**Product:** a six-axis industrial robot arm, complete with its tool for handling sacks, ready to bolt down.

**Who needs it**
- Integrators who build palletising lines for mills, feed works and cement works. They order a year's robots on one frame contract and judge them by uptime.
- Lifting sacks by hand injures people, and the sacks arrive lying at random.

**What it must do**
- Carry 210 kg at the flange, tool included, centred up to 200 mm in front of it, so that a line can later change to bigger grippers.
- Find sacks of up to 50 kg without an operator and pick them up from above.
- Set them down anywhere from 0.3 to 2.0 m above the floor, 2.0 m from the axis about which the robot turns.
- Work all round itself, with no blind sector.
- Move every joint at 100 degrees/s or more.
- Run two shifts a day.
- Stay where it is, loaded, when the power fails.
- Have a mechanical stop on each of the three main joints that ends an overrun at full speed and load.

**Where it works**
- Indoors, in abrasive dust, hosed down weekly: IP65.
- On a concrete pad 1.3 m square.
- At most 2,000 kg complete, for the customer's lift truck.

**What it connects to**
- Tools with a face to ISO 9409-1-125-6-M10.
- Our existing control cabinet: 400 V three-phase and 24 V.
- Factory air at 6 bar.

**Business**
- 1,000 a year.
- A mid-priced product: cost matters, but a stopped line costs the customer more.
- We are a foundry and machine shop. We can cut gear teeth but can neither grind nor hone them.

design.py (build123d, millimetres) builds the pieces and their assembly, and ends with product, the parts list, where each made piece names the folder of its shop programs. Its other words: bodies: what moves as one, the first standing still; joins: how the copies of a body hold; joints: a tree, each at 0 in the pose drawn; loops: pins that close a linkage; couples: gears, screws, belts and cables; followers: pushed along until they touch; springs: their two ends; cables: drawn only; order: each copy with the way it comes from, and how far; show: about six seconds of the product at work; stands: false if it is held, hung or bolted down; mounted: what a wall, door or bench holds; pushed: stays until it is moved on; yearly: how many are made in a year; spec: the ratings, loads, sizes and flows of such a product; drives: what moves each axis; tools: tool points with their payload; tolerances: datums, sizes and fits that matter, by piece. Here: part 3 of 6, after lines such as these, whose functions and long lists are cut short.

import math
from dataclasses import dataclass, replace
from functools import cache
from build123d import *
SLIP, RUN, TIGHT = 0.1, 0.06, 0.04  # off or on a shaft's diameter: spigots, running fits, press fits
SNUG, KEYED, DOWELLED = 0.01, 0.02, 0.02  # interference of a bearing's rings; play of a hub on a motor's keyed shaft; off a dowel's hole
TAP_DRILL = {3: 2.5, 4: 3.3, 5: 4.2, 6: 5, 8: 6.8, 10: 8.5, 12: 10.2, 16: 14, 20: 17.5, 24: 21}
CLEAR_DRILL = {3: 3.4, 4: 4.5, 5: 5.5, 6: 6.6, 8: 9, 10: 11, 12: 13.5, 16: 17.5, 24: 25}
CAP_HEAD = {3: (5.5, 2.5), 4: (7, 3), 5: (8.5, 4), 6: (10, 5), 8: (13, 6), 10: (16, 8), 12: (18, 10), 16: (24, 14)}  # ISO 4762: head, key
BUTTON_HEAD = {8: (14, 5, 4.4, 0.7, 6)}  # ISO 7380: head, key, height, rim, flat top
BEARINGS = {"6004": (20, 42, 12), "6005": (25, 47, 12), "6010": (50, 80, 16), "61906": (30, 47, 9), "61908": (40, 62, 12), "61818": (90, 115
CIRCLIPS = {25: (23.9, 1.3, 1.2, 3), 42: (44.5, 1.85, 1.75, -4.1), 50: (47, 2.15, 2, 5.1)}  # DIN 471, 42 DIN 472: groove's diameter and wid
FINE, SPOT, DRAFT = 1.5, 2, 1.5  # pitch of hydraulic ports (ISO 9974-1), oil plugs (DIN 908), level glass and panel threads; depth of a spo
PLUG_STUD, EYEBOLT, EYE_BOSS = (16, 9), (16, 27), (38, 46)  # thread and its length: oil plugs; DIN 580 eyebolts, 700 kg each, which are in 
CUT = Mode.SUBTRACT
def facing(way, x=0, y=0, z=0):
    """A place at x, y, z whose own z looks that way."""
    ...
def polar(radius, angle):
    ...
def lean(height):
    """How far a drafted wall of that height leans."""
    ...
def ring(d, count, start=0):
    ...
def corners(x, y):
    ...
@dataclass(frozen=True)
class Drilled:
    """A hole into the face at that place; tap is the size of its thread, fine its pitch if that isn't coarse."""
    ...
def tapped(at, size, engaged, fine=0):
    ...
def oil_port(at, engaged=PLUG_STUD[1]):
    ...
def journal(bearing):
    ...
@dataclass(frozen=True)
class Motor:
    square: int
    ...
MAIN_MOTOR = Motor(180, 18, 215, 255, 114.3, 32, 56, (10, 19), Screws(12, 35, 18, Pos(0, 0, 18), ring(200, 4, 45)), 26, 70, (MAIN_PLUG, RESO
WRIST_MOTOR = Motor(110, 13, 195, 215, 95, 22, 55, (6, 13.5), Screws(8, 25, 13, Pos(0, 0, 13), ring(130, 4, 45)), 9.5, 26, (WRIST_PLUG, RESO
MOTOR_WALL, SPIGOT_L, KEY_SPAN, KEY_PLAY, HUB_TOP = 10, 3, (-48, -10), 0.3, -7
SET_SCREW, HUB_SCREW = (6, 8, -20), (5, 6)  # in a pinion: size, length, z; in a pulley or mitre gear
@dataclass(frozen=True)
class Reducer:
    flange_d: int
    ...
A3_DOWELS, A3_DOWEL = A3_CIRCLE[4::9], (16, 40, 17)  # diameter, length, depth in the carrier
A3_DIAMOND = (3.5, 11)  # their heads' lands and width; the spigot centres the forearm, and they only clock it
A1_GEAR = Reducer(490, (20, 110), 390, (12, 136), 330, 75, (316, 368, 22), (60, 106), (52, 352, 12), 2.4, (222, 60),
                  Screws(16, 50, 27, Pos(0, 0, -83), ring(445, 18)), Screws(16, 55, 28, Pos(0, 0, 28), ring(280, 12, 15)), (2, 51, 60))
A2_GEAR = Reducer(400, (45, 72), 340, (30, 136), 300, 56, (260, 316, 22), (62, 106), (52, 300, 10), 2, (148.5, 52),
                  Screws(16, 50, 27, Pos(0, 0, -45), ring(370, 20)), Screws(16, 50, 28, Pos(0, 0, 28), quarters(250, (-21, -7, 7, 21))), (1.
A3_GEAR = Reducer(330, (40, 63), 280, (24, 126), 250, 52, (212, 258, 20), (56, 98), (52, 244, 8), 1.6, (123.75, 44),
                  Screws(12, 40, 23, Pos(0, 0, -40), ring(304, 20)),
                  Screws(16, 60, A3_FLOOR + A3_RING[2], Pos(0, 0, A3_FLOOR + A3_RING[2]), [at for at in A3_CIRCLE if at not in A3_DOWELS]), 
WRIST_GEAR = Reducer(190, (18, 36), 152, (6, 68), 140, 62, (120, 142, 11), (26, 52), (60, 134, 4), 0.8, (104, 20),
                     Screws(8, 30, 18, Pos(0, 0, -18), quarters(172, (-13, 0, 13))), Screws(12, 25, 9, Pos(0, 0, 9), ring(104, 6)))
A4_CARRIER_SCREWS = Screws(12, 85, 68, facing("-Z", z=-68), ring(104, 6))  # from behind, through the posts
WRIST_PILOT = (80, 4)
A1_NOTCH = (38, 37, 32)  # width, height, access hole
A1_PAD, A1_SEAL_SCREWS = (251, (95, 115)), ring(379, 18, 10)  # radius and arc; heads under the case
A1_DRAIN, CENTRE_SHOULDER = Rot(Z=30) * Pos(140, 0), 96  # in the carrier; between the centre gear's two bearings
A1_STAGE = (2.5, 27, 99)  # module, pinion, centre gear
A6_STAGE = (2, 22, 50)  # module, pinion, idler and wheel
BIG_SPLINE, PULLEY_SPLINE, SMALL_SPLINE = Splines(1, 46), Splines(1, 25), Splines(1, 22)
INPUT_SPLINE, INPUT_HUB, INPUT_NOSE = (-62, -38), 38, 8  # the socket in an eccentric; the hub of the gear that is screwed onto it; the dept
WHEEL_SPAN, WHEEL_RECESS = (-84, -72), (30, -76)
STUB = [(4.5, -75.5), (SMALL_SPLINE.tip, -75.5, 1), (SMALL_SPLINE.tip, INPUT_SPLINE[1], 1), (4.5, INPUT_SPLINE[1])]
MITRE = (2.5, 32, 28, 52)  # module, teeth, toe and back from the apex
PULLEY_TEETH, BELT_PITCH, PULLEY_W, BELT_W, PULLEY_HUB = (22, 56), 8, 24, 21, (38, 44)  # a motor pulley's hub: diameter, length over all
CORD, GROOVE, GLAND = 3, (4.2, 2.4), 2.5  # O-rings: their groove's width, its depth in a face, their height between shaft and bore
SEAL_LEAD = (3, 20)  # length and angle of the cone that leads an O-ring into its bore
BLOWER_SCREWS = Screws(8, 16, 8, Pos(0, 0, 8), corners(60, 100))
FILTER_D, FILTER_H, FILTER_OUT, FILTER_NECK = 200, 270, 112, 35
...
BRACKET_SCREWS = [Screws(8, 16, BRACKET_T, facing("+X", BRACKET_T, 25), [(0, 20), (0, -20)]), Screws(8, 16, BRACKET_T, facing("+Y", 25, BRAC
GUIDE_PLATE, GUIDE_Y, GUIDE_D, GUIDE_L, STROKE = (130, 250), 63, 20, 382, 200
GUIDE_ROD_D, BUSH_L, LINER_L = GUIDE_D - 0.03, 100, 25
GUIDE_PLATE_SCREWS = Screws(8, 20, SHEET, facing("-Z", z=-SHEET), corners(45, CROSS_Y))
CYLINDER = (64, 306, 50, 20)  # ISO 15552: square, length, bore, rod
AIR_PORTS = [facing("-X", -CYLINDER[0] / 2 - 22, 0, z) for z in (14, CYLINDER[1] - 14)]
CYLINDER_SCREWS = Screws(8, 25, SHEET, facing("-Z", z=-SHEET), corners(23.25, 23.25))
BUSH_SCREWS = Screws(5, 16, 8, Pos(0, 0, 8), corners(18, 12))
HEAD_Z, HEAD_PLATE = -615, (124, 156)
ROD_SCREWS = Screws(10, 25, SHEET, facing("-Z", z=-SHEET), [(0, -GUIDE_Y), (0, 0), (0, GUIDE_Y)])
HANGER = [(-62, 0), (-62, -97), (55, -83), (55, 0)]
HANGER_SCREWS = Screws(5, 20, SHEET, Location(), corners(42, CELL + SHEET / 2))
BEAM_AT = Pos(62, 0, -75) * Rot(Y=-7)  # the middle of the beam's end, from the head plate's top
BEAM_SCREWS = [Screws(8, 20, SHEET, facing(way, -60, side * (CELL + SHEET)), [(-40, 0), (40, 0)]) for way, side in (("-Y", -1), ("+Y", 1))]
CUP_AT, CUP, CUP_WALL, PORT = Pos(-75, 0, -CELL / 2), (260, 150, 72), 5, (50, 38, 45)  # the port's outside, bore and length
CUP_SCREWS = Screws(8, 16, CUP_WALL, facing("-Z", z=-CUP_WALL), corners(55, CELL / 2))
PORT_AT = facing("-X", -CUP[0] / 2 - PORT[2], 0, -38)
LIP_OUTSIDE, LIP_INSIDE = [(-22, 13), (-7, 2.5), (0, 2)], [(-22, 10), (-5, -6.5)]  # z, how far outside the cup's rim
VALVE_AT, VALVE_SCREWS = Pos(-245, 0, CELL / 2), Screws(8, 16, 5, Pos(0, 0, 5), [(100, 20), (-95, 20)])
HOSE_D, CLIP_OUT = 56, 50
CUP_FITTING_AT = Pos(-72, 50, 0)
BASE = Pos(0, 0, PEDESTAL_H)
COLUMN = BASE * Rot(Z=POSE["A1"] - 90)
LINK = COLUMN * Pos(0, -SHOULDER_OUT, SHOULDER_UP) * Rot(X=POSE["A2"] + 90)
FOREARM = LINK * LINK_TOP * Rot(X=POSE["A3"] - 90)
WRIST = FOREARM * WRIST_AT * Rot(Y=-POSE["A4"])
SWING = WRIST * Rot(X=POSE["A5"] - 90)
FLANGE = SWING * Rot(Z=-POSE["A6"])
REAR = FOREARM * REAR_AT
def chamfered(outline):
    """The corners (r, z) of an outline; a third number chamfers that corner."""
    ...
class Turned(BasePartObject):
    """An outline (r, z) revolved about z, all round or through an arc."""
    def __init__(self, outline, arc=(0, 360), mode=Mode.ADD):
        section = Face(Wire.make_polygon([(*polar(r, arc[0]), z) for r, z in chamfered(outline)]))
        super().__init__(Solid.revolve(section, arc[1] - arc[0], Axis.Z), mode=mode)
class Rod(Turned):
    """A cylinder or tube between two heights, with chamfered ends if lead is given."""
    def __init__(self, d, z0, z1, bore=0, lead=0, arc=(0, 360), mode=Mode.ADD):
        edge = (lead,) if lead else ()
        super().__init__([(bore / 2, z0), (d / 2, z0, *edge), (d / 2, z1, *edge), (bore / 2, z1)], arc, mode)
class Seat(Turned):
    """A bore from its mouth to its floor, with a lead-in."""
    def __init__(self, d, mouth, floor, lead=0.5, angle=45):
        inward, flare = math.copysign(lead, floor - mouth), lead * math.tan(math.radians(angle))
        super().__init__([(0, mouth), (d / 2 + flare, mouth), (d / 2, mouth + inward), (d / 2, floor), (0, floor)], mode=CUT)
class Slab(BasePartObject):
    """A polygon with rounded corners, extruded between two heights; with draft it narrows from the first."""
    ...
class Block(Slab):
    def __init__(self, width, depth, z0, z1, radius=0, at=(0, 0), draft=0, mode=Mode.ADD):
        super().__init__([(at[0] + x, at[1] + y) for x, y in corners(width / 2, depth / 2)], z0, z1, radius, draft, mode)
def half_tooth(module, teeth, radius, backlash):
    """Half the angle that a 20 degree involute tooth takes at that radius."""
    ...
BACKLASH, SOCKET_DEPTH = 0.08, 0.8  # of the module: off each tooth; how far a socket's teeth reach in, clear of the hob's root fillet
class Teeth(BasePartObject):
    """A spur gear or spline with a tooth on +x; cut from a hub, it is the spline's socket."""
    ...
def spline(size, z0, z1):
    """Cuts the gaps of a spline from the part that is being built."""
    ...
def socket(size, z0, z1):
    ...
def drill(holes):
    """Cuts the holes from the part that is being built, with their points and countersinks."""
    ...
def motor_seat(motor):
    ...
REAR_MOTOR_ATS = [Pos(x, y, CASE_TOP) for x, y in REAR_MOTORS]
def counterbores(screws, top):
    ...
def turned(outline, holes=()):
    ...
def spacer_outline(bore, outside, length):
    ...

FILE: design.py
def stop_blank():
    length, width, height = STOP_FOOT
    half = [(length / 2, 0, 2), (length / 2, height), *HORN]
    with BuildPart() as part:
        with BuildSketch(Plane.XZ):
            Polygon(*chamfered(half + [(-x, *rest) for x, *rest in half[::-1]]), align=None)
            fillet([corner for corner in vertices() if (round(abs(corner.X)), round(corner.Y)) in HORN], HORN_R)
        extrude(amount=width / 2, both=True)
    return part.part


def make_trailing_stop():
    with BuildPart() as part:
        add(stop_blank())
        with GridLocations(1, HORN_T + STOP_FOOT[1], 1, 2):
            Block(*STOP_FOOT[:2], STOP_FOOT[2], HORN[-1][1], mode=CUT)
    return part.part


def make_hose_post():
    return turned(HOSE_POST, [POST_HOLE])


def make_zeroing_cartridge():
    return turned(CARTRIDGE)


def make_gauge_pin():
    return turned(GAUGE_PIN)


def make_gauge_spring():
    wire, outside, _, fitted, _ = GAUGE_SPRING
    return turned(spacer_outline(outside - 2 * wire, outside, fitted))


def make_zeroing_flag():
    with BuildPart() as part:
        Slab(FLAG, -FLAG_T / 2, FLAG_T / 2, 1)
        drill(FLAG_SCREWS.clear() + [NOTCHES["A6"]])
    return part.part


def make_idler_pin():
    return turned(IDLER_PIN, IDLER_SCREW.tapped())


def make_bearing_sleeve():
    return turned(BEARING_SLEEVE)


def make_trunnion():
    return turned(TRUNNION, TRUNNION_SCREWS.clear())


STOP_GUIDE_HOLES = STOP_SCREWS.clear() + [Drilled(Pos(x, y, STOP_GUIDE[2]), STOP_DOWEL[0], STOP_GUIDE[2] + 2, reamed=True, through=True) for x, y in STOP_DOWELS]


def stop_guide_casting(stock=0):
    (length, width, height), (*pocket, depth, corner) = STOP_GUIDE, STOP_POCKET
    with BuildPart() as part:
        Block(length + 2 * lean(stock), width + 2 * lean(stock), height + stock, -stock, 5, draft=DRAFT)
        for sides, roof in ((pocket, depth - stock), (STOP_SLOT, height + stock)):
            Block(*[side - 2 * stock for side in sides], -stock, roof, corner, draft=DRAFT * bool(stock), mode=CUT)
    return part.part


def make_stop_guide():
    with BuildPart() as part:
        add(stop_guide_casting())
        drill(STOP_GUIDE_HOLES)
    return part.part


def make_a3_motor_plate():
    with BuildPart() as part:
        Turned(A3_PLATE)
        counterbores(A3_PLATE_SCREWS, 0)
        drill(MAIN_MOTOR.screws.tapped(25))
    return part.part


FLANGE_HOLES = TOOL_SCREWS.on(facing("-Z", z=FLANGE_T)).tapped(FLANGE_T) + [Drilled(Pos(*FLANGE_DOWEL, FLANGE_T), 10, 13, reamed=True)]


def make_tool_flange():
    with BuildPart() as part:
        Turned(TOOL_FLANGE)
        counterbores(WRIST_GEAR.carrier_screws, FLANGE_T)
        with Locations(FLAG_AT):
            Block(10, FLAG_FOOT[1] + 2, -30, 30, at=(FLAG_FOOT[0] + 5, FLAG_FOOT[1] / 2 - 1), mode=CUT)
        drill(FLANGE_HOLES + FLAG_SCREWS.on(FLAG_AT).tapped())
    return part.part


def make_bearing_plate():
    _, outside, width = BEARINGS["6010"]
    with BuildPart() as part:
        Slab(REAR_OUTLINE, 0, PLATE_T, 14)
        Rod(outside - 8, 0, PLATE_T, mode=CUT)
        Seat(outside - SNUG, 0, width)  # the forearm's pad shuts the outer ring in
        counterbores(BEARING_PLATE_SCREWS, PLATE_T)
        drill(BELT_CASE_SCREWS.tapped(PLATE_T))
    return part.part


@dataclass(frozen=True)
class Pinion:
    """A gear keyed on a motor's shaft, in the motor's frame."""
    motor: Motor
    module: float
    teeth: int
    span: tuple
    land: tuple = ()  # the ground track of a lip seal: diameter, from z to z

    @property
    def on_shank(self):
        return self.module * self.teeth < self.motor.shaft_d

    @property
    def keyway(self):
        return self.span[0] if self.outline[0][0] else self.chip_room[2] - 4, HUB_TOP

    @property
    def chip_room(self):
        """The undercut at a blind bore's floor, in which the slotting tool and the grinding wheel run out: diameter, from z to z."""
        return 2 * self.motor.key[1] + 2, -self.motor.shaft_l - 2, KEY_SPAN[0] - 1

    @property
    def set_screw(self):
        size, length, z = SET_SCREW
        return tapped(facing("-X", -self.motor.shaft_d / 2 - length, 0, z), size, length)

    @property
    def outline(self):
        bore, tip, root = (self.motor.shaft_d + KEYED) / 2, self.module * (self.teeth / 2 + 1), self.module * (self.teeth / 2 - 1.25)
        (low, high), hub, (room, floor, roof) = self.span, self.motor.shaft_d / 2 + SET_SCREW[1], self.chip_room
        blind = [(bore, roof), (room / 2, roof), (room / 2, floor), (0, floor)]
        if not self.on_shank:
            wheel = [(tip, low, 1), (tip, high), (hub, high), (hub, HUB_TOP, 1), (bore, HUB_TOP, 0.5)]
            return [(bore, low, 0.5), *wheel] if high > floor + 10 else [(0, low), *wheel, *blind]
        neck = math.floor(2 * root) / 2  # run-out for the hob
        shank = [(tip, self.land[1] - 7), *[(self.land[0] / 2, z) for z in self.land[1:]]] if self.land else [(tip, floor - 16)]
        return [(0, low), (tip, low, 1), (tip, high), (neck, high), (neck, high + 16), (tip, high + 16), *shank, (hub, floor - 16, 1), (hub, HUB_TOP, 1),
                (bore, HUB_TOP, 0.5), *blind]


# Pinions, idler and wheel run at up to 16 m/s: their flanks are honed to ISO 1328 grade 6 after hardening.
A1_PINION = Pinion(MAIN_MOTOR, *A1_STAGE[:2], (-58, -36))
A2_PINION = Pinion(MAIN_MOTOR, *A2_GEAR.spur[:2], (A2_GEAR.gear_plane[0] - 1, A2_GEAR.gear_plane[1] + 1))
A3_PINION = Pinion(MAIN_MOTOR, *A3_GEAR.spur[:2], (A3_GEAR.gear_plane[0] - 1 + A3_X - A3_PLATE_X[1], A3_GEAR.gear_plane[1] + 1 + A3_X - A3_PLATE_X[1]),
                   (PINION_SEAL[0], -166, -MAIN_MOTOR.shaft_l - 18))
A6_PINION = Pinion(WRIST_MOTOR, *A6_STAGE[:2], (GEAR_Z[0] - 1 - A6_SEAT, GEAR_Z[1] + 1 - A6_SEAT))


def keyway(motor, z0, z1):
    width, top = motor.key
    Block(top + KEY_PLAY, width, z0, z1, at=((top + KEY_PLAY) / 2, 0), mode=CUT)


def pinion(gear):
    with BuildPart() as part:
        Turned(gear.outline)
        Rod(200, *gear.span, mode=CUT)
        Teeth(gear.module, gear.teeth, *gear.span)
        Turned([(r + 1, z, *[size + 1 for size in edge]) if r > gear.module * gear.teeth / 2 and z in gear.span else (r, z, *edge) for r, z, *edge in gear.outline], mode=Mode.INTERSECT)
        keyway(gear.motor, *gear.keyway)
        drill([gear.set_screw])
    return part.part


def make_a1_pinion():
    return pinion(A1_PINION)


def make_a2_pinion():
    return pinion(A2_PINION)


def make_a3_pinion():
    return pinion(A3_PINION)


def make_a6_pinion():
    return pinion(A6_PINION)


def make_a6_idler():
    with BuildPart() as part:
        Teeth(A6_STAGE[0], A6_STAGE[2], 0, GEAR_Z[1] - GEAR_Z[0])
        Rod(*IDLER_HUB)
        Turned([(0, IDLER_HUB[1]), (IDLER_SEAT / 2 + 0.5, IDLER_HUB[1]), (IDLER_SEAT / 2, IDLER_HUB[1] + 0.5), *IDLER_BORE[1:], (0, IDLER_HUB[2])], mode=CUT)
    return part.part


def make_a6_wheel():
    """In its reducer's frame."""
    with BuildPart() as part:
        Teeth(A6_STAGE[0], A6_STAGE[2], *WHEEL_SPAN)
        Rod(INPUT_HUB - RUN, WHEEL_SPAN[1], INPUT_SPLINE[0])
        Rod(WHEEL_RECESS[0], WHEEL_SPAN[0], WHEEL_RECESS[1], mode=CUT)
        socket(SMALL_SPLINE, WHEEL_RECESS[1], INPUT_SPLINE[0])
    return part.part


def make_spline_stub():
    """In its reducer's frame; it couples a gear to the eccentric."""
    with BuildPart() as part:
        Turned(STUB)
        spline(SMALL_SPLINE, STUB[0][1], STUB[-1][1])
    return part.part


def splined(outline, size, span):
    with BuildPart() as part:
        Turned(outline)
        spline(size, *span)
    return part.part


def make_a4_shaft():
    return splined(A4_SHAFT, BIG_SPLINE, A4_SPLINES[1])


def make_a4_shaft_end():
    return splined(A4_SHAFT_END, BIG_SPLINE, A4_SPLINES[0])


def make_a5_shaft():
    return splined(A5_SHAFT, SMALL_SPLINE, A5_SPLINES[0])


def make_a5_shaft_end():
    return splined(A5_SHAFT_END, PULLEY_SPLINE, A5_SPLINES[1])


def make_mitre_spindle():
    with BuildPart() as part:
        add(splined(SPINDLE, SMALL_SPLINE, SPINDLE_SPLINE))
        socket(SMALL_SPLINE, *SOCKET)
    return part.part


# ================================================================ counterbalance
FOOT_HOLES = [tapped(Pos(x, y, FOOT_BLOCK[2]), 10, FOOT_BLOCK[2] - FOOT_BLOCK[1]) for x, y in TIE_RODS]
VESSEL_ATS = [facing("-Z", 0, side * VESSEL_OUT, HEAD_SPAN[0]) for side in (1, -1)]
PORT_ATS = [facing(way, 0, side * HEAD_BLOCK[1] / 2, OIL_WAY_Z) for way, side in (("+Y", 1), ("-Y", -1))] + [facing("-X", -HEAD_BLOCK[0] / 2, y, OIL_WAY_Z) for y in (-60, 60)]
OIL_WAYS = [Drilled(at, 10, HEAD_BLOCK[1] / 2 - 24) for at in PORT_ATS[:2]] + [Drilled(at, 6, HEAD_BLOCK[0] / 2 - 2) for at in PORT_ATS[2:]]
HEAD_HOLES = [tapped(at, VESSEL_PORT, PORT_STUD - BONDED_T, FINE) for at in VESSEL_ATS] + [Drilled(Pos(x, y, HEAD_SPAN[1]), CLEAR_DRILL[10], HEAD_SPAN[1] - HEAD_SPAN[0] + 3) for x, y in TIE_RODS]
PORT_HOLES = [tapped(at, SMALL_PORT, PORT_STUD - BONDED_T, FINE) for at in PORT_ATS]
EYE_HOLE, EYE_LOCK_HOLE = tapped(facing("-Z", z=-EYE_L), 24, 32), tapped(EYE_LOCK_AT, EYE_LOCK[0], EYE_LOCK[1] + 3)


def eye_seat():
    Rod(EYE_SHOULDER, -EYE_W / 2, EYE_W / 2, mode=CUT)
    Seat(EYE_BEARING[1] - TIGHT, EYE_W / 2, -EYE_BEARING[3] / 2)


def foot_casting():
    side, low, high = FOOT_BLOCK
    with BuildPart() as part:
        with Locations(A2_AT):
            for half in (0.5, -0.5):
                Block(side, high - low, 0, half * side, 4, at=(0, (low + high) / 2), draft=DRAFT)
                Slab(FOOT_EYE, 0, half * EYE_W, draft=DRAFT)
    return part.part


def make_balancer_foot():
    with BuildPart() as part:
        add(foot_casting())
        with Locations(A2_AT):
            eye_seat()
        Seat(BARREL_SEAT, FOOT_BLOCK[2], BARREL_SPAN[0])
        drill(FOOT_HOLES + [FOOT_VENT])
    return part.part


def make_balancer_barrel():
    return turned(BARREL)

def make_balancer_head():
    with BuildPart() as part:
        Block(*HEAD_BLOCK, *HEAD_SPAN)
        Seat(BARREL_SEAT, HEAD_SPAN[0], BARREL_SPAN[1])
        Rod(BARREL_BORE + 2 * GROOVE[0], BARREL_SPAN[1], BARREL_SPAN[1] + GROOVE[1], mode=CUT)
        Rod(OIL_ROOM[0], BARREL_SPAN[1], OIL_ROOM[1], mode=CUT)
        Rod(ROD_WAY, *HEAD_SPAN, mode=CUT)
        Seat(*ROD_BUSH)
        Rod(*ROD_SEAL, mode=CUT)
        Seat(WIPER[0], WIPER[2], WIPER[1])
        for holes in (HEAD_HOLES, PORT_HOLES, OIL_WAYS[:2], OIL_WAYS[2:]):
            drill(holes)
    return part.part


def make_piston():
    return turned(PISTON)


def make_piston_rod():
    across, *span = ROD_FLATS
    with BuildPart() as part:
        Turned(PISTON_ROD)
        fillet([edge for edge in part.edges().filter_by(GeomType.CIRCLE) if math.isclose(edge.radius, ROD_RELIEF[0])], RELIEF_R)
        with GridLocations(across + ROD_D, 0, 2, 1):
            Block(ROD_D, ROD_D, *span, mode=CUT)
        drill(PISTON_SCREW.tapped())
    return part.part


def make_rod_eye():
    with BuildPart() as part:
        with Locations(A2_AT):
            Slab(ROD_EYE, -EYE_W / 2, EYE_W / 2, 6)
            eye_seat()
        drill([EYE_HOLE])
        drill([EYE_LOCK_HOLE])
    return part.part


def make_balancer_pin():
    return turned(BALANCER_PIN, [PIN_HOLE])


def make_eye_spacer():
    return turned(spacer_outline(*EYE_SPACER))


# ================================================================ tool
def profile_section():
    """Outline and voids of the 40 x 80 slotted profile."""
    slot = [(-w, d) for w, d in T_SLOT] + T_SLOT[::-1]
    half = [(CELL / 2, -CELL), *[(CELL / 2 - d, y + w) for y in (-CELL / 2, CELL / 2) for w, d in slot], (CELL / 2, CELL), *[(-w, CELL - d) for w, d in slot]]
    cores = [[(x, y + middle) for x, y in ring(TAP_DRILL[8], 16)] for middle in (-CELL / 2, CELL / 2)]
    void = [(17, -7), (17, 7), (11, 7), (5, 13), (-5, 13), (-11, 7)]
    cells = [[(x + dx, y + dy) for dx, dy in corners(2.5, 2.5)] for x, y in corners(15, 35)]
    return half + [(-x, -y) for x, y in half], [*cores, void + [(-x, -y) for x, y in void], *cells]


def profile(length):
    outline, voids = profile_section()
    with BuildPart() as part:
        with BuildSketch():
            Polygon(*outline, align=None)
            for void in voids:
                Polygon(*void, align=None, mode=CUT)
        extrude(amount=length / 2, both=True)
    return part.part


def make_long_profile():
    return profile(LONG_L)


def make_cross_profile():
    return profile(CROSS_L)


def make_head_beam():
    return profile(BEAM_L)


BOTH_SIDES = [Location(), Rot(Z=180)]
TOP_PLATE_HOLES = (TOOL_SCREWS.clear() + [Drilled(Pos(FLANGE_DOWEL[0], -FLANGE_DOWEL[1]), 10, TOP_T + 2, reamed=True)]
                   + [hole for side in BOTH_SIDES for hole in SIDE_TOP_SCREWS.on(side * SIDE_AT).tapped()])
SIDE_PLATE_HOLES = [hole for side in BOTH_SIDES for hole in BAND_SCREWS.on(SIDE_AT.inverse() * side * BAND_AT).tapped() if hole.at.position.Z > 0]
GUIDE_ATS = [Pos(0, side * GUIDE_Y) for side in (-1, 1)]
GUIDE_PLATE_HOLES = [hole for at in GUIDE_ATS for hole in BUSH_SCREWS.on(at).tapped(SHEET)]
HANGER_ATS = [facing("-Y", 0, y, -SHEET) for y in (-CELL, CELL + SHEET)]
HANGER_HOLES = [hole for hole in HANGER_SCREWS.on(HANGER_ATS[0].inverse()).tapped() if hole.at.position.Z > 0]
GUIDE_ROD_HOLE = tapped(facing("-Z"), 10, 16)


def make_top_plate():
    with BuildPart() as part:
        Block(2 * TOOL_X, 2 * TOOL_Y, -TOP_T, 0)
        Rod(60, -TOP_T, 0, mode=CUT)
        drill(TOP_PLATE_HOLES)
    return part.part


def make_side_plate():
    with BuildPart() as part:
        Block(2 * TOOL_Y, TOOL_TOP - FRAME_Z, 0, SHEET, 2, at=(0, (TOOL_TOP + FRAME_Z) / 2))
        drill(SIDE_TOP_SCREWS.clear() + SIDE_SLOT_SCREWS.clear() + CAMERA_SCREWS.on(CAMERA_AT).clear() + SIDE_PLATE_HOLES)
        drill(SIDE_SLOT_SCREWS.on(Pos(0, 2 * CELL)).clear())  # a second, higher place for the frame
    return part.part


def make_tie_band():
    with BuildPart() as part:
        Block(2 * (TOOL_X + SHEET) + 4, BAND_H, 0, SHEET, 2, at=(0, TOOL_TOP - BAND_H / 2))
        drill(BAND_SCREWS.clear())
    return part.part


def make_guide_plate():
    with BuildPart() as part:
        with BuildSketch():
            RectangleRounded(*GUIDE_PLATE, 8)
            Circle(20.2, mode=CUT)  # ISO 15552 spigot
            with Locations(*GUIDE_ATS):
                Circle(GUIDE_D / 2 + 2, mode=CUT)
        extrude(amount=-SHEET)
        drill(GUIDE_PLATE_SCREWS.clear() + CYLINDER_SCREWS.clear() + GUIDE_PLATE_HOLES)
    return part.part


def make_guide_rod():
    with BuildPart() as part:
        Rod(GUIDE_ROD_D, 0, GUIDE_L)
        drill([GUIDE_ROD_HOLE])
    return part.part


def make_head_plate():
    with BuildPart() as part:
        Block(*HEAD_PLATE, -SHEET, 0, 8)
        drill(ROD_SCREWS.clear() + HANGER_SCREWS.clear())
    return part.part


def make_hanger():
    with BuildPart() as part:
        Slab(HANGER, 0, SHEET, 3)
        drill(BEAM_SCREWS[0].on(HANGER_ATS[0].inverse() * BEAM_AT).clear() + HANGER_HOLES)
    return part.part


def oval(rows):
    """A loft through ovals (z, how far outside the cup's rim)."""
    with BuildPart() as part:
        for z, grow in rows:
            with BuildSketch(Plane.XY.offset(z)):
                SlotOverall(CUP[0] + 2 * grow, CUP[1] + 2 * grow)
        loft(ruled=True)
    return part.part


def cup_outside(stock=0):
    with BuildPart() as part:
        add(oval([(-CUP[2], 0), (-6, -2), (stock, -8 - stock)]))
        with Locations(PORT_AT):
            Rod(PORT[0], -PORT[2] - 15, 0, lead=1)
    return part.part


def cup_casting(stock=0):
    with BuildPart() as part:
        add(cup_outside(stock))
        with Locations(PORT_AT):
            Rod(PORT[1], -PORT[2] - 20, 0, mode=CUT)
        add(oval([(-CUP[2], -CUP_WALL), (-9, -2 - CUP_WALL), (-CUP_WALL, -6 - CUP_WALL)]), mode=CUT)
    return part.part


CUP_HOLES = CUP_SCREWS.clear() + [tapped(CUP_FITTING_AT, 8, CUP_WALL)]


def make_suction_cup():
    with BuildPart() as part:
        add(cup_casting())
        drill(CUP_HOLES)
    return part.part


def make_suction_lip():
    with BuildPart() as part:
        add(oval(LIP_OUTSIDE))
        add(oval(LIP_INSIDE), mode=CUT)
        with GridLocations(42, 42, 4, 2):  # a pierced web keeps the sack out of the cup
            Rod(24, -10, 1, mode=CUT)
    return part.part


# ================================================================ bought: servomotors
def motor_rooms(motor):
    """Radius and heights of the front bearing, winding, brake, rear bearing and resolver."""
    wide, length = motor.square / 2 - MOTOR_WALL, motor.body_l
    return [(motor.shaft_d, 2, 14), (wide, 24, length - 66), (wide, length - 58, length - 26), (motor.shaft_d, length - 20, length - 8), (motor.shaft_d + 6, length - 4, motor.length - 8)]


def plug_places(motor):
    return [Pos(side * round(0.19 * motor.square), (motor.square + plug.d) / 2 + 4.5, motor.body_l - 26) for side, plug in zip((1, -1), motor.plugs)]


def make_motor_housing(motor):
    front, winding, brake, rear, resolver = motor_rooms(motor)
    flute = CAP_HEAD[motor.screws.size][0] + 5
    with BuildPart() as part:
        Block(motor.square, motor.square, motor.flange_t, motor.body_l)
        with Locations(*[(x + math.copysign(flute, x), y + math.copysign(flute, y)) for x, y in motor.screws.points]):
            Block(3 * flute, 3 * flute, motor.flange_t, motor.body_l, flute / 2, mode=CUT)
        Block(motor.square, motor.square, 0, motor.flange_t, motor.square / 10)
        Slab(ring(0.92 * motor.square, 8, 22.5), motor.body_l, motor.length - 5, 8)
        Rod(0.25 * motor.square, motor.length - 6, motor.length, lead=1)
        Rod(motor.spigot_d - RUN, -SPIGOT_L, 1, lead=0.5)
        for at, plug in zip(plug_places(motor), motor.plugs):
            with Locations(at):
                Block(plug.d + 2, plug.d + 10, 0, 25, 6, at=(0, -4))
                Rod(plug.thread, -10, 0)
        Rod(motor.shaft_d + 8, 0, resolver[2], mode=CUT)
        Rod(motor.shaft_d + 1, -SPIGOT_L, 0, mode=CUT)
        for radius, z0, z1 in (front, (winding[0], winding[1] - 4, brake[2]), rear, resolver):
            Rod(2 * radius, z0, z1, mode=CUT)
        drill(motor.screws.clear())
    return part.part


def make_motor_rotor(motor):
    front, winding, _, rear, resolver = motor_rooms(motor)
    with BuildPart() as part:
        Rod(motor.shaft_d, -motor.shaft_l, resolver[2] - 1, lead=0.5)
        Rod(motor.shaft_d + 6, front[2] + RUN, rear[1] - RUN)
        Rod(winding[0], *winding[1:])
        Block(motor.key[1], motor.key[0] - RUN, *KEY_SPAN, at=(motor.key[1] / 2, 0))
    return part.part


def make_ring(bore, outside, z0, z1):
    with BuildPart() as part:
        Rod(outside, z0, z1, bore=bore)
    return part.part


def make_motor_stator(motor):
    radius, z0, z1 = motor_rooms(motor)[1]
    return make_ring(radius + 2, 2 * radius, z0, z1)


def make_motor_brake(motor):
    radius, z0, z1 = motor_rooms(motor)[2]
    return make_ring(motor.shaft_d + 6.5, 2 * radius, z0, z1)


def make_motor_resolver(motor):
    radius, z0, z1 = motor_rooms(motor)[4]
    return make_ring(motor.shaft_d + 0.5, 2 * radius, z0, z1)


def make_motor_bearing(motor):
    return make_ring(motor.shaft_d + RUN, 2 * motor.shaft_d, 0, 12)


def make_motor_plug(plug):
    radius, length = plug.d / 2, plug.length
    return turned([(plug.thread / 2, 0), (radius, 0, 0.5), (radius, -20), (radius - 2, -20), (radius - 2, 14 - length), (radius - 1, 14 - length), (radius - 1, -length, 2),
                   (0, -length), (0, -10), (plug.thread / 2, -10)])


# ================================================================ bought: reducers
def disc_spans(gear):
    """From z to z of the two discs."""
    near, far = gear.discs
    return [(-(near + far) / 2 + 0.6, -near - SLIP), (-far + SLIP, -(near + far) / 2 - 0.6)]


def o_ring_z(gear):
    return -gear.flange[1] - 8


def make_reducer_case(gear, *notches):
    count, circle, pin = gear.pins
    with BuildPart() as part:
        Rod(gear.body_d - SLIP, -gear.case[1], -gear.case[0], lead=1)
        Rod(gear.flange_d, -gear.flange[1], -gear.flange[0], lead=1)
        Rod(gear.body_d, o_ring_z(gear) - GROOVE[0] / 2, o_ring_z(gear) + GROOVE[0] / 2, bore=gear.body_d - 2 * GLAND, mode=CUT)
        Rod(gear.race[1], -gear.discs[0], 0, mode=CUT)
        Rod(gear.race[1], -gear.case[1], -gear.discs[1], mode=CUT)
        with BuildSketch():
            Circle(circle / 2)
            with PolarLocations(circle / 2, count):
                Circle(pin / 2, mode=CUT)
        extrude(amount=-gear.case[1], mode=CUT)
        drill(gear.case_screws.clear())
        if gear is A1_GEAR:
            seat = gear.case_screws.seat.position.Z
            with PolarLocations(gear.flange_d / 2, len(gear.case_screws.points)):
                Block(78, A1_NOTCH[0], seat, seat + A1_NOTCH[1], mode=CUT)
            with Locations(*gear.case_screws.points):
                Rod(A1_NOTCH[2], seat, -gear.flange[0], mode=CUT)
            Rod(2 * A1_PAD[0], -44, -gear.flange[0] - 1, bore=gear.flange_d - 10, arc=A1_PAD[1])
            with Locations(*A1_SEAL_SCREWS):
                Rod(CAP_HEAD[5][0], -gear.case[0] - 1, 5 - gear.case[0], lead=0.5)
        if notches:
            drill(notches)
    return part.part


def crank_places(gear):
    return [Pos(x, y) for x, y in ring(gear.posts[0], 3)]


def carrier_patterns(gear):
    return [gear.carrier_screws] + [MAIN_MOTOR.screws] * (gear is A2_GEAR)


def make_reducer_carrier(gear, through=False):
    (near, far), (bore, _, width), (circle, hole) = gear.discs, gear.race, gear.posts
    with BuildPart() as part:
        Turned([(gear.bore / 2, 0), (gear.carrier_d / 2 - SLIP / 2, 0, 1), (gear.carrier_d / 2 - SLIP / 2, 1 - gear.case[0]), (bore / 2 + 4, 1 - gear.case[0]),
                (bore / 2 + 4, width - near + RUN), (bore / 2, width - near + RUN), (bore / 2, -near), (gear.bore / 2, -near)])
        with Locations(*(ring(circle, 3, 60) if gear.spur else ring(circle, 6))):
            Rod(hole - 2 * gear.throw - 0.3, -far, -near)
        Turned([(gear.bore / 2, -far), (bore / 2, -far), (bore / 2, -far - width - RUN), (bore / 2 + 4, -far - width - RUN), (bore / 2 + 4, -gear.case[1]), (gear.bore / 2, -gear.case[1])])
        if gear.spur:
            with Locations(*crank_places(gear)):
                Rod(hole - 16 + RUN, -gear.case[1], 18 - near, mode=CUT)
        else:
            Seat(WRIST_PILOT[0], 0, -WRIST_PILOT[1] - 1)
        if gear is A2_GEAR:
            motor_seat(MAIN_MOTOR)
        if gear is A1_GEAR:
            _, outside, wide = BEARINGS["61818"]
            Seat(outside - SNUG, -gear.case[1], wide - gear.case[1])
            Rod(outside - 7, -gear.case[1], wide + 2 - gear.case[1], mode=CUT)
            drill([replace(oil_port(A1_DRAIN), depth=near, through=True)])
            with Locations(A1_DRAIN):  # a gutter from the main bearing
                Block(30, 10, -near, width - near + RUN, at=(15, 0), mode=CUT)
        if gear is A3_GEAR:
            drill([Drilled(Pos(x, y), A3_DOWEL[0] - DOWELLED, A3_DOWEL[2] + 1) for x, y in A3_DOWELS])
        if through:
            drill(A4_CARRIER_SCREWS.clear())
        else:
            drill([hole for pattern in carrier_patterns(gear) for hole in pattern.tapped()])
    return part.part


def make_reducer_disc(gear):
    """One lobe fewer than the case has pins; its top is at z = 0."""
    count, circle, pin = gear.pins
    low, high = disc_spans(gear)[0]

    def flank(angle):
        around, orbit = Vector(*polar(circle / 2, angle)), Vector(*polar(gear.throw, count * angle))
        return around - orbit - (around - orbit * count).normalized() * (pin / 2 + 0.15)

    with BuildPart() as part:
        with BuildSketch():
            add(Face(Wire([Edge.make_spline([flank(360 * (lobe + k / 12) / (count - 1)) for k in range(13)]) for lobe in range(count - 1)])))
            Circle(gear.bore / 2 + (gear.throw + 1 if gear.spur else 4 + RUN), mode=CUT)
            with PolarLocations(gear.posts[0] / 2, 6):
                Circle(gear.posts[1] / 2, mode=CUT)
        extrude(amount=high - low, dir=(0, 0, -1))
    return part.part


def eccentrics(gear, d):
    for side, span in zip((1, -1), disc_spans(gear)):
        with Locations((side * gear.throw, 0)):
            Rod(d, *span)


def make_reducer_crank(gear):
    with BuildPart() as part:
        Rod(gear.posts[1] - 16, gear.gear_plane[1], 17 - gear.discs[0])
        eccentrics(gear, gear.posts[1] - 2 * RUN)
        Teeth(gear.spur[0], gear.spur[2], *gear.gear_plane)
    return part.part


def make_reducer_input(hollow=False):
    back = -WRIST_GEAR.case[1]
    with BuildPart() as part:
        Rod(WRIST_GEAR.bore - RUN, back, -INPUT_NOSE)
        eccentrics(WRIST_GEAR, WRIST_GEAR.bore + 8)
        socket(BIG_SPLINE if hollow else SMALL_SPLINE, back, INPUT_SPLINE[1] + TAIL_FLOAT * hollow)
        if hollow:
            Rod(SPINDLE_SEAL[0] + 1, back, 0, mode=CUT)
            Seat(SPINDLE_SEAL[1], -INPUT_NOSE, -INPUT_NOSE - SPINDLE_SEAL[2])
            Seat(A4_NOSE[0], INPUT_SPLINE[1] + TAIL_FLOAT, A4_BACK - A4_NOSE[1] + 1, *SEAL_LEAD)
        else:
            Seat(INPUT_HUB, back, INPUT_SPLINE[0])
            drill(GEAR_SCREWS[1].tapped())
    return part.part


def make_centre_gear():
    with BuildPart() as part:
        Rod(journal("61818"), A1_FACE - ROOF_Z - BEARINGS["61818"][2], BEARINGS["61818"][2] - A1_GEAR.case[1], lead=0.5)
        Rod(CENTRE_SHOULDER, A1_FACE - ROOF_Z, -A1_GEAR.case[1])
        Teeth(*A1_GEAR.spur[:2], A1_GEAR.gear_plane[0] - 1, A1_GEAR.gear_plane[1] + 1)
        Teeth(A1_STAGE[0], A1_STAGE[2], *(A1_FACE - A1_SEAT - z for z in A1_PINION.span[::-1]))
        Rod(A1_GEAR.bore + 3, -250, 0, mode=CUT)
    return part.part


def make_main_bearing(gear):
    return make_ring(gear.race[0] + SLIP, gear.race[1], 0, gear.race[2])


def make_lip_seal(shaft, outside, z0, z1, lip=0.5):
    """Its open side looks toward -z; lip and jacket are drawn free, so they reach into shaft and bore."""
    inner, outer = shaft / 2, outside / 2 + 0.1
    return turned([(inner + 0.3, z1), (outer, z1), (outer, z0), (outer - 1.5, z0), (outer - 1.5, z0 + 2), (inner + 2, z0 + 2), (inner + 2, z0), (inner, z0), (inner - lip, z0 + 1), (inner - lip, z0 + 3)])


def make_output_seal(gear):
    return make_lip_seal(gear.race[0] + 8, gear.race[1], gear.race[2] - gear.discs[0] + 1, gear.race[2] - gear.discs[0] + 8, 1)


# ================================================================ bought: transmission and standard parts
def hub_screw(shaft_d, z=16):
    """Where a set screw stands whose tip bears on that shaft."""
    return facing("+X", shaft_d / 2 + HUB_SCREW[1], 0, z)


def hub_screw_hole(at, above):
    with Locations(at):
        Rod(HUB_SCREW[0], -HUB_SCREW[1] - 3, above, mode=CUT)


MOTOR_PULLEY_SCREW = Rot(Z=180) * hub_screw(WRIST_MOTOR.shaft_d, 31)
MITRE_SCREW = Rot(Z=-5 * 360 / SMALL_SPLINE.teeth) * hub_screw(2 * SMALL_SPLINE.tip, MITRE[3] - 4.5)


def make_mitre_gear():
    """Its apex is the origin."""
    module, teeth, toe, back = MITRE
    virtual, heel = teeth * math.sqrt(2), module * teeth / 2
    cone = heel * math.sqrt(2)
    flank = [(math.tan(math.pi / 4 + math.atan(rise * module / cone)), math.sqrt(2) * half_tooth(module, virtual, cone + rise * module, BACKLASH * module)) for rise in (-1.25, 0, 1)]
    tooth = [(slope, -half) for slope, half in flank] + flank[::-1]
    with BuildPart() as part:
        for z in (toe - 4, heel + 4):
            with BuildSketch(Plane.XY.offset(z)):
                Polygon(*[polar(z * slope, 360 * k / teeth + half) for k in range(teeth) for slope, half in tooth], align=None)
        loft(ruled=True)
        Turned([(0, toe + 4), (toe - 2, toe + 4), (toe + 5, toe - 3), (heel + 4, heel - 4), (heel - 3.5, heel + 3.5), (0, heel + 3.5)], mode=Mode.INTERSECT)
        Rod(INPUT_HUB - RUN, heel, back)
        socket(SMALL_SPLINE, toe, back)
        hub_screw_hole(MITRE_SCREW, 2)
    return part.part


PULLEY_D = [teeth * BELT_PITCH / math.pi for teeth in PULLEY_TEETH]  # pulleys and belts stand at their pitch line


def make_motor_pulley():
    with BuildPart() as part:
        Rod(PULLEY_D[0], 0, PULLEY_W, lead=0.5)
        Rod(PULLEY_HUB[0], 0, PULLEY_HUB[1], lead=0.5)
        Rod(WRIST_MOTOR.shaft_d + KEYED, 0, PULLEY_HUB[1], mode=CUT)
        hub_screw_hole(MOTOR_PULLEY_SCREW, 3)
        keyway(WRIST_MOTOR, 0, PULLEY_HUB[1])
    return part.part


def make_shaft_pulley(size):
    with BuildPart() as part:
        Rod(PULLEY_D[1], 0, PULLEY_W)
        for z in (0, PULLEY_W - 1):
            Rod(PULLEY_D[1] + 6, z, z + 1)
        socket(size, 0, PULLEY_W)
        hub_screw_hole(hub_screw(2 * size.tip), 60)
    return part.part


def make_belt():
    apart = math.hypot(*REAR_MOTORS[0])
    touch = math.degrees(math.acos((PULLEY_D[1] - PULLEY_D[0]) / 2 / apart))
    with BuildPart() as part:
        for thick, mode in ((2.7, Mode.ADD), (0.03, CUT)):
            small, big = (d / 2 + thick for d in PULLEY_D)
            with BuildSketch(Plane.XY.offset((PULLEY_W - BELT_W) / 2)):
                with BuildLine():
                    first = CenterArc((0, 0), big, touch, 360 - 2 * touch)
                    second = CenterArc((apart, 0), small, -touch, 2 * touch)
                    Line(first @ 1, second @ 0)
                    Line(second @ 1, first @ 0)
                make_face()
            extrude(amount=BELT_W, mode=mode)
    return part.part


def make_inner_ring(size):
    bore, outside, width = BEARINGS[size]
    return make_ring(bore, bore + 0.32 * (outside - bore), 0, width)


def make_outer_ring(size):
    bore, outside, width = BEARINGS[size]
    return make_ring(bore + 0.32 * (outside - bore) + RUN, outside, 0, width)


def make_o_ring(bore):
    with BuildPart() as part:
        Torus((bore + CORD) / 2, CORD / 2)
    return part.part


def make_circlip(size):
    """It lies on z = 0, in its groove."""
    floor, _, thickness, width = CIRCLIPS[size]
    with BuildPart() as part:
        Rod(max(floor, floor + 2 * width), 0, thickness, bore=min(floor, floor + 2 * width), arc=(8, 352))
    return part.part


def make_gauge_clip():
    floor, outside, thickness = GAUGE_CLIP
    with BuildPart() as part:
        Rod(outside, 0, thickness, bore=floor)
        Block(outside, 0.8 * floor, 0, thickness, at=(outside / 2, 0), mode=CUT)
    return part.part


def make_gauge_cap():
    top = GAUGE_SPAN[1]
    return turned([(0, top), (GAUGE_D / 2, top), (GAUGE_D / 2, top - 7), (7.5, top - 7), (7.5, top + 2, 0.5), (0, top + 2)])


def make_buffer():
    with BuildPart() as part:
        Block(*BUFFER[:2], 0, BUFFER[2], 3)
        counterbores(BUFFER_SCREWS, BUFFER[2])
    return part.part


def make_stop_buffer():
    """A thin box section between two end walls; it folds up in a crash."""
    width, (height, corner) = STOP_FOOT[1], STOP_POCKET[2:]
    with BuildPart() as part:
        Block(STOP_BUFFER, width, SLIP, height, corner)
        Block(STOP_BUFFER - 8, width - 2 * CRUSH_WALL, CRUSH_WALL, height - CRUSH_WALL, corner - CRUSH_WALL, mode=CUT)
    return part.part


def hexagon(flats):
    return ring(flats / math.cos(math.pi / 6), 6)


def make_screw(size, length):
    with BuildPart() as part:
        Rod(size, -length, 1, lead=0.12 * min(size, 5))
        if size in CAP_HEAD:
            head, key = CAP_HEAD[size]
            Turned([(0, 0), (head / 2, 0), (head / 2, size, size / 10), (0, size)])
            Slab(hexagon(key), 0.45 * size, size, mode=CUT)
        else:
            Slab(hexagon(1.5 * size), 0, 15)
    return part.part


def make_button_screw(size, length):
    head, key, height, rim, top = BUTTON_HEAD[size]
    with BuildPart() as part:
        with BuildSketch(Plane.XZ):
            with BuildLine():
                flats = Polyline((top / 2, height), (0, height), (0, 0), (head / 2, 0), (head / 2, rim))
                RadiusArc(flats @ 0, flats @ 1, head / 2)
            make_face()
        revolve(axis=Axis.Z)
        Rod(size, -length, 1, lead=0.6)
        Slab(hexagon(key), 0.4 * height, height, mode=CUT)
    return part.part


def make_set_screw(size, length):
    with BuildPart() as part:
        Turned([(0, -length), (size / 2, -length, 0.6), (size / 2, 0), (0, 0)])
        Slab(hexagon(size / 2), -3, 0, mode=CUT)
    return part.part


def make_nut():
    with BuildPart() as part:
        Slab(hexagon(16), 0, 8.4)
        Rod(10, 0, 8.4, mode=CUT)
    return part.part


def make_dowel(d, length):
    return turned([(0, 0), (d / 2, 0, d / 10), (d / 2, length, d / 10), (0, length)])


def make_diamond_pin():
    """Its head is relieved along y, toward the A3 axis."""
    (d, length, depth), (land, width) = A3_DOWEL, A3_DIAMOND
    half = [(d / 2, -land / 2), (d / 2, land / 2), (0, width / 2)]
    with BuildPart() as part:
        add(make_dowel(d - RUN, length))
        Slab(half + [(-x, -y) for x, y in half], depth, length, mode=Mode.INTERSECT)
        Turned([(0, 0), (d / 2, 0, d / 10), (d / 2, depth), (0, depth)])
    return part.part


def make_locating_pin(flattened):
    """A flattened head is relieved along x, toward the round pin."""
    (head, height, shank, depth), (land, width) = BASE_PIN, BASE_DIAMOND
    radius = (head - (RUN if flattened else KEYED)) / 2
    with BuildPart() as part:
        Turned([(0, -depth), ((shank + TIGHT) / 2, -depth, 1), ((shank + TIGHT) / 2, 0), (radius, 0), (radius, height - 4), (head / 2 - 1.5, height), (0, height)])
        if flattened:
            for side in (1, -1):
                Slab([(side * x / 2, y / 2) for x, y in ((width, 0), (land, -head), (head, -head), (head, head), (land, head))], 0, height, mode=CUT)
    return part.part


def make_tie_rod():
    return turned([(0, -TIE_ROD_L), (5, -TIE_ROD_L, 0.6), (5, 0, 0.6), (0, 0)])


def make_stud_part(thread, stud_l, d, height, bore=0):
    """A round fitting on a threaded stud."""
    return turned([(bore / 2, -stud_l), (thread / 2, -stud_l, 0.5), (thread / 2, 0), (d / 2, 0), (d / 2, height, 1), (bore / 2, height)])


def make_oil_plug():
    with BuildPart() as part:
        add(make_stud_part(*PLUG_STUD, 21, 5))
        Slab(hexagon(8), -2, 5, mode=CUT)
    return part.part


def make_piston_ring(its_groove, over):
    """Drawn free, so much over the barrel's bore."""
    floor, _, width = its_groove
    return make_ring(floor, BARREL_BORE + over, SLIP, width - SLIP)


def make_port_fitting(height):
    with BuildPart() as part:
        Slab(hexagon(22), 0, 8)
        Rod(SMALL_PORT, -PORT_STUD, height, lead=0.5)
    return part.part


def make_pressure_gauge():
    with BuildPart() as part:
        add(make_port_fitting(12))
        Rod(50, 10, 34, lead=2)
    return part.part


def make_pressure_switch():
    """Its lead leaves toward -y."""
    with BuildPart() as part:
        add(make_port_fitting(12))
        Rod(28, 10, 46, lead=1)
        with Locations(facing("-Y", 0, -12, 32)):
            Rod(9, -2, 10)
    return part.part


def make_accumulator():
    with BuildPart() as part:
        Rod(VESSEL_D, 20, VESSEL_L)
        fillet(part.edges().filter_by(GeomType.CIRCLE), 48)
        Rod(34, 0, 30)
        Rod(VESSEL_PORT, -PORT_STUD, 0)
        Rod(VESSEL_D - 22, 45, VESSEL_L - 15, lead=24, mode=CUT)
        Rod(10, -PORT_STUD, 45, mode=CUT)
    return part.part


def make_pipe_clip(d, out, play=0):
    """With play it has a liner with rounded mouths, whose rib lies in a groove of the conduit."""
    with BuildPart() as part:
        add(make_stud_part(10, 12, 16, out - d / 2))
        with Locations(facing("+Y", z=out)):
            Rod(d + 6 + 2 * play, -8 - 2 * play, 8 + 2 * play)
            Rod(d + play, -12, 12, mode=CUT)
            if play:
                fillet([edge for edge in part.edges().filter_by(GeomType.CIRCLE) if math.isclose(2 * edge.radius, d + play)], 3)
                Rod(d + 4, -0.7, 0.7, bore=d)
    return part.part

def make_slot_nut():
    half = [(3.9, -1), (3.9, -T_SLOT[1][1]), (9, -T_SLOT[1][1]), (9, -7), (4.6, -11.5)]
    with BuildPart() as part:
        with Locations(facing("+X")):
            Slab(half + [(-y, z) for y, z in half[::-1]], -10, 10)
        Rod(8, -12, 0, mode=CUT)
    return part.part


def make_corner_bracket():
    with BuildPart() as part:
        Slab([(0, 0), (BRACKET, 0), (BRACKET, BRACKET_T), (BRACKET_T, BRACKET), (0, BRACKET)], 2 - CELL, CELL - 2)
        Block(BRACKET, BRACKET, 6 - CELL, CELL - 6, at=(BRACKET / 2 + BRACKET_T,) * 2, mode=CUT)
        drill(BRACKET_SCREWS[0].clear() + BRACKET_SCREWS[1].clear())
    return part.part


def make_spacer():
    with BuildPart() as part:
        Slab(hexagon(5.5), 0, SPACER_L)
        Rod(3, -6, 0)
        Rod(3, SPACER_L - 7, SPACER_L, mode=CUT)
    return part.part


# ================================================================ bought: electrics, vacuum and air
def make_power_socket():
    with BuildPart() as part:
        Block(124, 90, 0, MOTOR_SOCKET_SCREWS.grip, 4)
        Block(94, 80, 4, 33, 5)
        Block(MOTOR_SOCKET_HOLE[0] - 4, MOTOR_SOCKET_HOLE[1] - 4, -16, 0, 3)
        with Locations(*corners(32, 41.5)):  # locking levers
            Block(16, 3, 12, 50)
        drill(MOTOR_SOCKET_SCREWS.clear())
    return part.part


def make_power_hood():
    with BuildPart() as part:
        Block(94, 80, 33, 113, 8)
        with Locations(facing("-X", 0, 0, 75)):
            Rod(46, 40, 76, lead=2)
    return part.part


def make_data_connector():
    with BuildPart() as part:
        add(make_stud_part(20, 9, 28, 8))
        Block(32, 80, 6, 48, 4, at=(0, -24))
    return part.part


def make_earth_lug():
    with BuildPart() as part:
        Block(16, 26, 0, EARTH_SCREW.grip, 6, at=(0, -5))
        with Locations(facing("-Y", z=5)):
            Rod(9, 13, 32, lead=1)
        drill(EARTH_SCREW.clear())
    return part.part


def make_harness_grommet():
    with BuildPart() as part:
        Block(ENTRY[0] + 2, ENTRY[1] + 2, -BASE_WALL, 0, ENTRY[2] + 1)
        drill([Drilled(Pos(at), d, BASE_WALL, through=True) for d, at, _ in HARNESS.values()])
    return part.part


def make_harness_clamp():
    with BuildPart() as part:
        Rod(TUBE_BOSS, 0, CLAMP_SCREWS.grip)
        Rod(92, 0, CLAMP_H, lead=2)
        Rod(A1_GEAR.bore + 5, 0, TUBE_SPAN[1] - A1_SEAT + 2, mode=CUT)
        drill([Drilled(Pos(*at, CLAMP_H), d, CLAMP_H, through=True) for d, _, at in HARNESS.values()] + CLAMP_SCREWS.clear())
    return part.part


def make_tube_bush():
    bore, outside, lip = TUBE_BUSH
    with BuildPart() as part:
        Turned([(bore / 2, -lip), (outside / 2, -lip), (outside / 2, 0), (TUBE_BORE / 2 + 0.2, 0), (TUBE_BORE / 2 + 0.2, 25, 1), (bore / 2, 25)])
        fillet(part.edges().group_by(Axis.Z)[0].sort_by(SortBy.RADIUS)[0], lip - 1)
    return part.part


def make_valve_terminal():
    with BuildPart() as part:
        Block(84, 150, 0, 55, 5, at=(0, -90))
        drill(CAMERA_SCREWS.tapped())
    return part.part


def trumpet(straight):
    """A bell mouth toward +z, behind which the throat goes on straight."""
    throat, flare, angle, wall = TRUMPET
    with BuildPart() as part:
        with BuildSketch(Plane.XZ):
            with BuildLine():
                inside, outside = CenterArc((throat / 2 + flare, 0), flare, 180, -angle), CenterArc((throat / 2 + flare, 0), flare - wall, 180, -angle)
                Line(inside @ 1, outside @ 1)
                Polyline(inside @ 0, (throat / 2, -straight), (throat / 2 + wall, -straight), outside @ 0)
            make_face()
        revolve(axis=Axis.Z)
    return part.part


RETRACTOR_FRONT, RETRACTOR_MID = RETRACTOR_WALL - RETRACTOR[1] / 2, RETRACTOR[2] / 2
RETRACTOR_SPRINGS, SPRING_L = [facing("+Y", x, RETRACTOR_FRONT, RETRACTOR_MID) for x in SPRING_XS], BIGHT_Y + SPRING_SEAT - RETRACTOR_FRONT
RETRACTOR_PORTS, SPRING_ROD = [facing("-Y", x, -RETRACTOR[1] / 2, RETRACTOR_MID) for x in (-BIGHT_R, BIGHT_R)], 18  # the conduit is clamped in the first and slides in the second


def make_retractor_case():
    (width, length, height), wall = RETRACTOR, RETRACTOR_WALL
    with BuildPart() as part:
        add(RETRACTOR_PORTS[1] * trumpet(wall))
        Block(2 * width, 2 * length, 0, height, mode=Mode.INTERSECT)
        Block(width, length, 0, height, 2)
        Block(width - 2 * wall, length - 2 * wall, wall, height - wall, mode=CUT)
        with Locations(*RETRACTOR_SCREWS.points):
            Rod(16, 0, height)
        with Locations(*RETRACTOR_SPRINGS):
            Rod(SPRING_ROD, 0, SPRING_L + 14)
        Block(SADDLE_PEG, RETRACTOR_STROKE + SADDLE_PEG, 0, wall, at=(0, BIGHT_Y + (SADDLE_PEG - RETRACTOR_STROKE) / 2), mode=CUT)  # its ends stop the saddle
        with Locations(*[(sum(COMB_XS) / len(COMB_XS), y) for y in LEAD_COMBS]):
            Block(72, 10, height, COMB_Z + 9, 3)
        drill(RETRACTOR_SCREWS.clear() + [Drilled(at, d, wall + 1, through=True) for at, d in zip(RETRACTOR_PORTS, (WRIST_CONDUIT_D, TRUMPET[0]))]
              + [Drilled(facing("+Y", x, y + 5, COMB_Z), plug.lead, 10, through=True) for y in LEAD_COMBS for x, plug in zip(COMB_XS, 2 * WRIST_MOTOR.plugs)])
    return part.part


def make_retractor_saddle():
    """The conduit runs round it on small rollers"""
    with BuildPart() as part:
        with Locations((0, BIGHT_Y)):
            Rod(2 * BIGHT_R - WRIST_CONDUIT_D, RETRACTOR_WALL + SLIP, RETRACTOR[2] - RETRACTOR_WALL - SLIP, arc=(0, 180))
            Block(SADDLE_PEG - 2 * SLIP, SADDLE_PEG, 0.5, RETRACTOR_MID, at=(0, SADDLE_PEG / 2))
        with Locations(*RETRACTOR_SPRINGS):
            Rod(SPRING_ROD + 2 * SLIP, 0, RETRACTOR[1], mode=CUT)
            Block(RETRACTOR_SPRING[1] + 1, RETRACTOR[2], 0, SPRING_L, mode=CUT)
    return part.part


def make_retractor_spring():
    wire, outside, _ = RETRACTOR_SPRING
    return make_ring(outside - 2 * wire, outside, 0, SPRING_L)


def make_conduit_anchor():
    length = ANCHOR_PAD[1]
    with BuildPart() as part:
        Block(*ANCHOR_PAD[:2], 0, ANCHOR_SCREWS.grip, 6)
        Block(WRIST_CONDUIT_D + 11, length, 0, ANCHOR_OUT + 17, 2)
        add(facing("+Y", 0, length / 2 + 2, ANCHOR_OUT) * trumpet(3))
        drill(ANCHOR_SCREWS.clear() + [Drilled(facing("+Y", 0, length / 2, ANCHOR_OUT), WRIST_CONDUIT_D, length, through=True, sink=WRIST_CONDUIT_D + 2)])
    return part.part


def make_blower():
    with BuildPart() as part:
        Block(150, 230, 0, BLOWER_SCREWS.grip, 10)
        Block(110, 110, 0, 70, 10)
        with Locations(facing("+X", z=136)):
            Rod(260, -180, -80, lead=28)
            Rod(160, -85, 170, lead=8)
            with PolarLocations(80, 20):
                Block(16, 4, -60, 110)
        with Locations(BLOWER_INLET):
            Rod(PORT[0], -320, 0)
            Rod(PORT[0] - 6, -28, 0, mode=CUT)
        drill(BLOWER_SCREWS.clear())
    return part.part


def make_filter():
    with BuildPart() as part:
        Block(170, 330, 0, FILTER_SCREWS.grip, 10)
        Block(80, 180, 0, 40, 6)
        with Locations(facing("+Y", z=FILTER_OUT)):
            Rod(FILTER_D, -FILTER_H / 2, FILTER_H / 2, lead=14)
            Rod(FILTER_D + 12, 85, 100, lead=2)
            Rod(PORT[0], -FILTER_H / 2 - FILTER_NECK, FILTER_H / 2 + FILTER_NECK)
            Rod(FILTER_D - 4, 2 - FILTER_H / 2, FILTER_H / 2 - 2, lead=14, mode=CUT)
            Rod(HOSE_D - 12, -FILTER_H, FILTER_H, mode=CUT)
        drill(FILTER_SCREWS.clear())
    return part.part


def make_camera():
    wide, high, length = CAMERA
    with BuildPart() as part:
        Block(wide, high, 0, length, 4)
        Block(wide - 8, high - 8, 20, length - 4, mode=CUT)
        Block(wide - 10, 24, 0, 10, 4, at=(0, 5), mode=CUT)
        with Locations(*[facing("-Y", 0, -high / 2, z) for z in (70, length / 2, length - 70)]):
            Rod(44, -2, 0, mode=CUT)
        Block(18, high - 10, 0, length - 50, 3, at=(wide / 2 + 7, -5))  # heat sink
        with Locations(*[facing("-Y", wide / 2 + 7, -high / 2, z) for z in (230, 440)]):
            Rod(14, 0, 12, lead=1)
        drill(CAMERA_SCREWS.tapped())
    return part.part


PISTON_ROOM = (22, 22 + STROKE + 20)


def make_cylinder_body():
    side, length, bore, rod = CYLINDER
    with BuildPart() as part:
        Block(side, side, 0, length, 6)
        Rod(40, -14, 1, lead=0.5)
        with Locations(*AIR_PORTS):
            Rod(16, -22, 0, bore=6, lead=1)
        Rod(bore, *PISTON_ROOM, mode=CUT)
        Rod(rod + RUN, -14, PISTON_ROOM[0], mode=CUT)
        with Locations(*CYLINDER_SCREWS.points):
            Rod(CYLINDER_SCREWS.size, 0, 19, mode=CUT)
    return part.part


def make_cylinder_rod():
    with BuildPart() as part:
        Rod(CYLINDER[3], HEAD_Z - FRAME_Z, PISTON_ROOM[0])
        Rod(CYLINDER[2] - RUN, PISTON_ROOM[0], PISTON_ROOM[1] - STROKE)
        Rod(ROD_SCREWS.size, HEAD_Z - FRAME_Z, HEAD_Z - FRAME_Z + 20, mode=CUT)
    return part.part


def make_linear_bush():
    with BuildPart() as part:
        Block(54, 38, 0, BUSH_SCREWS.grip, 10)
        Rod(32, 0, BUSH_L)
        Rod(GUIDE_ROD_D + RUN, 0, BUSH_L, mode=CUT)
        Rod(GUIDE_D + 3, LINER_L, BUSH_L - LINER_L, mode=CUT)
        drill(BUSH_SCREWS.clear())
    return part.part


def make_clamp_collar():
    with BuildPart() as part:
        Rod(32, 0, 14, bore=GUIDE_ROD_D, lead=0.5)
        Block(16, 1.5, 0, 14, at=(12, 0), mode=CUT)
    return part.part


def make_release_valve():
    with BuildPart() as part:
        Block(220, 70, 0, VALVE_SCREWS.grip, 5, at=(4, 0))
        Block(115, 66, 5, 72, 6, at=(28, 0))
        Block(36, 44, 5, 70, 3, at=(-60, 0))
        with Locations((-60, 0)):
            Rod(34, 70, 115, lead=3)
        drill(VALVE_SCREWS.clear())
    return part.part


def make_resolver_board():
    with BuildPart() as part:
        with BuildSketch():
            Rectangle(*BOARD_SIZE)
            with Locations(*BOARD_SCREWS.points):
                Circle(1.6, mode=CUT)
        extrude(amount=BOARD_T)
    return part.part


# ================================================================ where the drive trains stand in the pose
def meshing(angle, teeth, toward, other_teeth):
    """The angle of a gear that lies in the direction toward from one that stands at angle."""
    return toward + 180 + (180 - (angle - toward) * teeth) / other_teeth


def turn_between(frame, other):
    x_axis = Plane(frame.inverse() * other).x_dir
    return math.degrees(math.atan2(x_axis.Y, x_axis.X))


@dataclass(frozen=True)
class Fitted:
    """A reducer in its joint."""
    gear: Reducer
    carrier: Location
    case: Location

    @property
    def crank_angle(self):
        return self.gear.pins[0] * turn_between(self.carrier, self.case)

    @property
    def cranks(self):
        return [self.carrier * at * Rot(Z=self.crank_angle) for at in crank_places(self.gear)]

    @property
    def input(self):
        spur = self.gear.spur
        return self.carrier * Rot(Z=meshing(self.crank_angle, spur[2], 180, spur[1]) if spur else self.crank_angle)

    @property
    def discs(self):
        return [self.carrier * Pos(*polar(self.gear.throw, self.crank_angle + half), top) * Rot(Z=half) for half, (_, top) in zip((0, 180), disc_spans(self.gear))]

    @property
    def bearings(self):
        return [self.case * Pos(0, 0, -depth) for depth in (self.gear.discs[0], self.gear.discs[1] + self.gear.race[2])]

    @property
    def o_ring(self):
        return self.case * Pos(0, 0, o_ring_z(self.gear))


A1 = Fitted(A1_GEAR, BASE * A1_AT, COLUMN * A1_AT)
A2 = Fitted(A2_GEAR, COLUMN * CHEEK_AT, LINK * A2_AT)
A3 = Fitted(A3_GEAR, FOREARM * A3_AT, LINK * LINK_TOP * A3_AT)
A4 = Fitted(WRIST_GEAR, WRIST * A4_AT, FOREARM * WRIST_AT * A4_AT)
A5 = Fitted(WRIST_GEAR, SWING * A5_AT, WRIST * A5_CASE_AT)
A6 = Fitted(WRIST_GEAR, FLANGE * A6_AT, SWING * A6_CASE_AT)
WRIST_GEARS = (A4, A5, A6)
MAIN_MOTORS = [COLUMN * A1_MOTOR_AT, A2.carrier * Rot(Z=-90), FOREARM * A3_MOTOR_AT]
WRIST_MOTORS = [REAR * REAR_MOTOR_ATS[0], REAR * REAR_MOTOR_ATS[1], SWING * A6_MOTOR_AT]
IDLER_ANGLE = meshing(turn_between(SWING, A6.input), A6_STAGE[2], A6_ANGLE, A6_STAGE[2])
IDLER = SWING * Pos(*IDLER_XY, GEAR_Z[0]) * Rot(Z=IDLER_ANGLE)
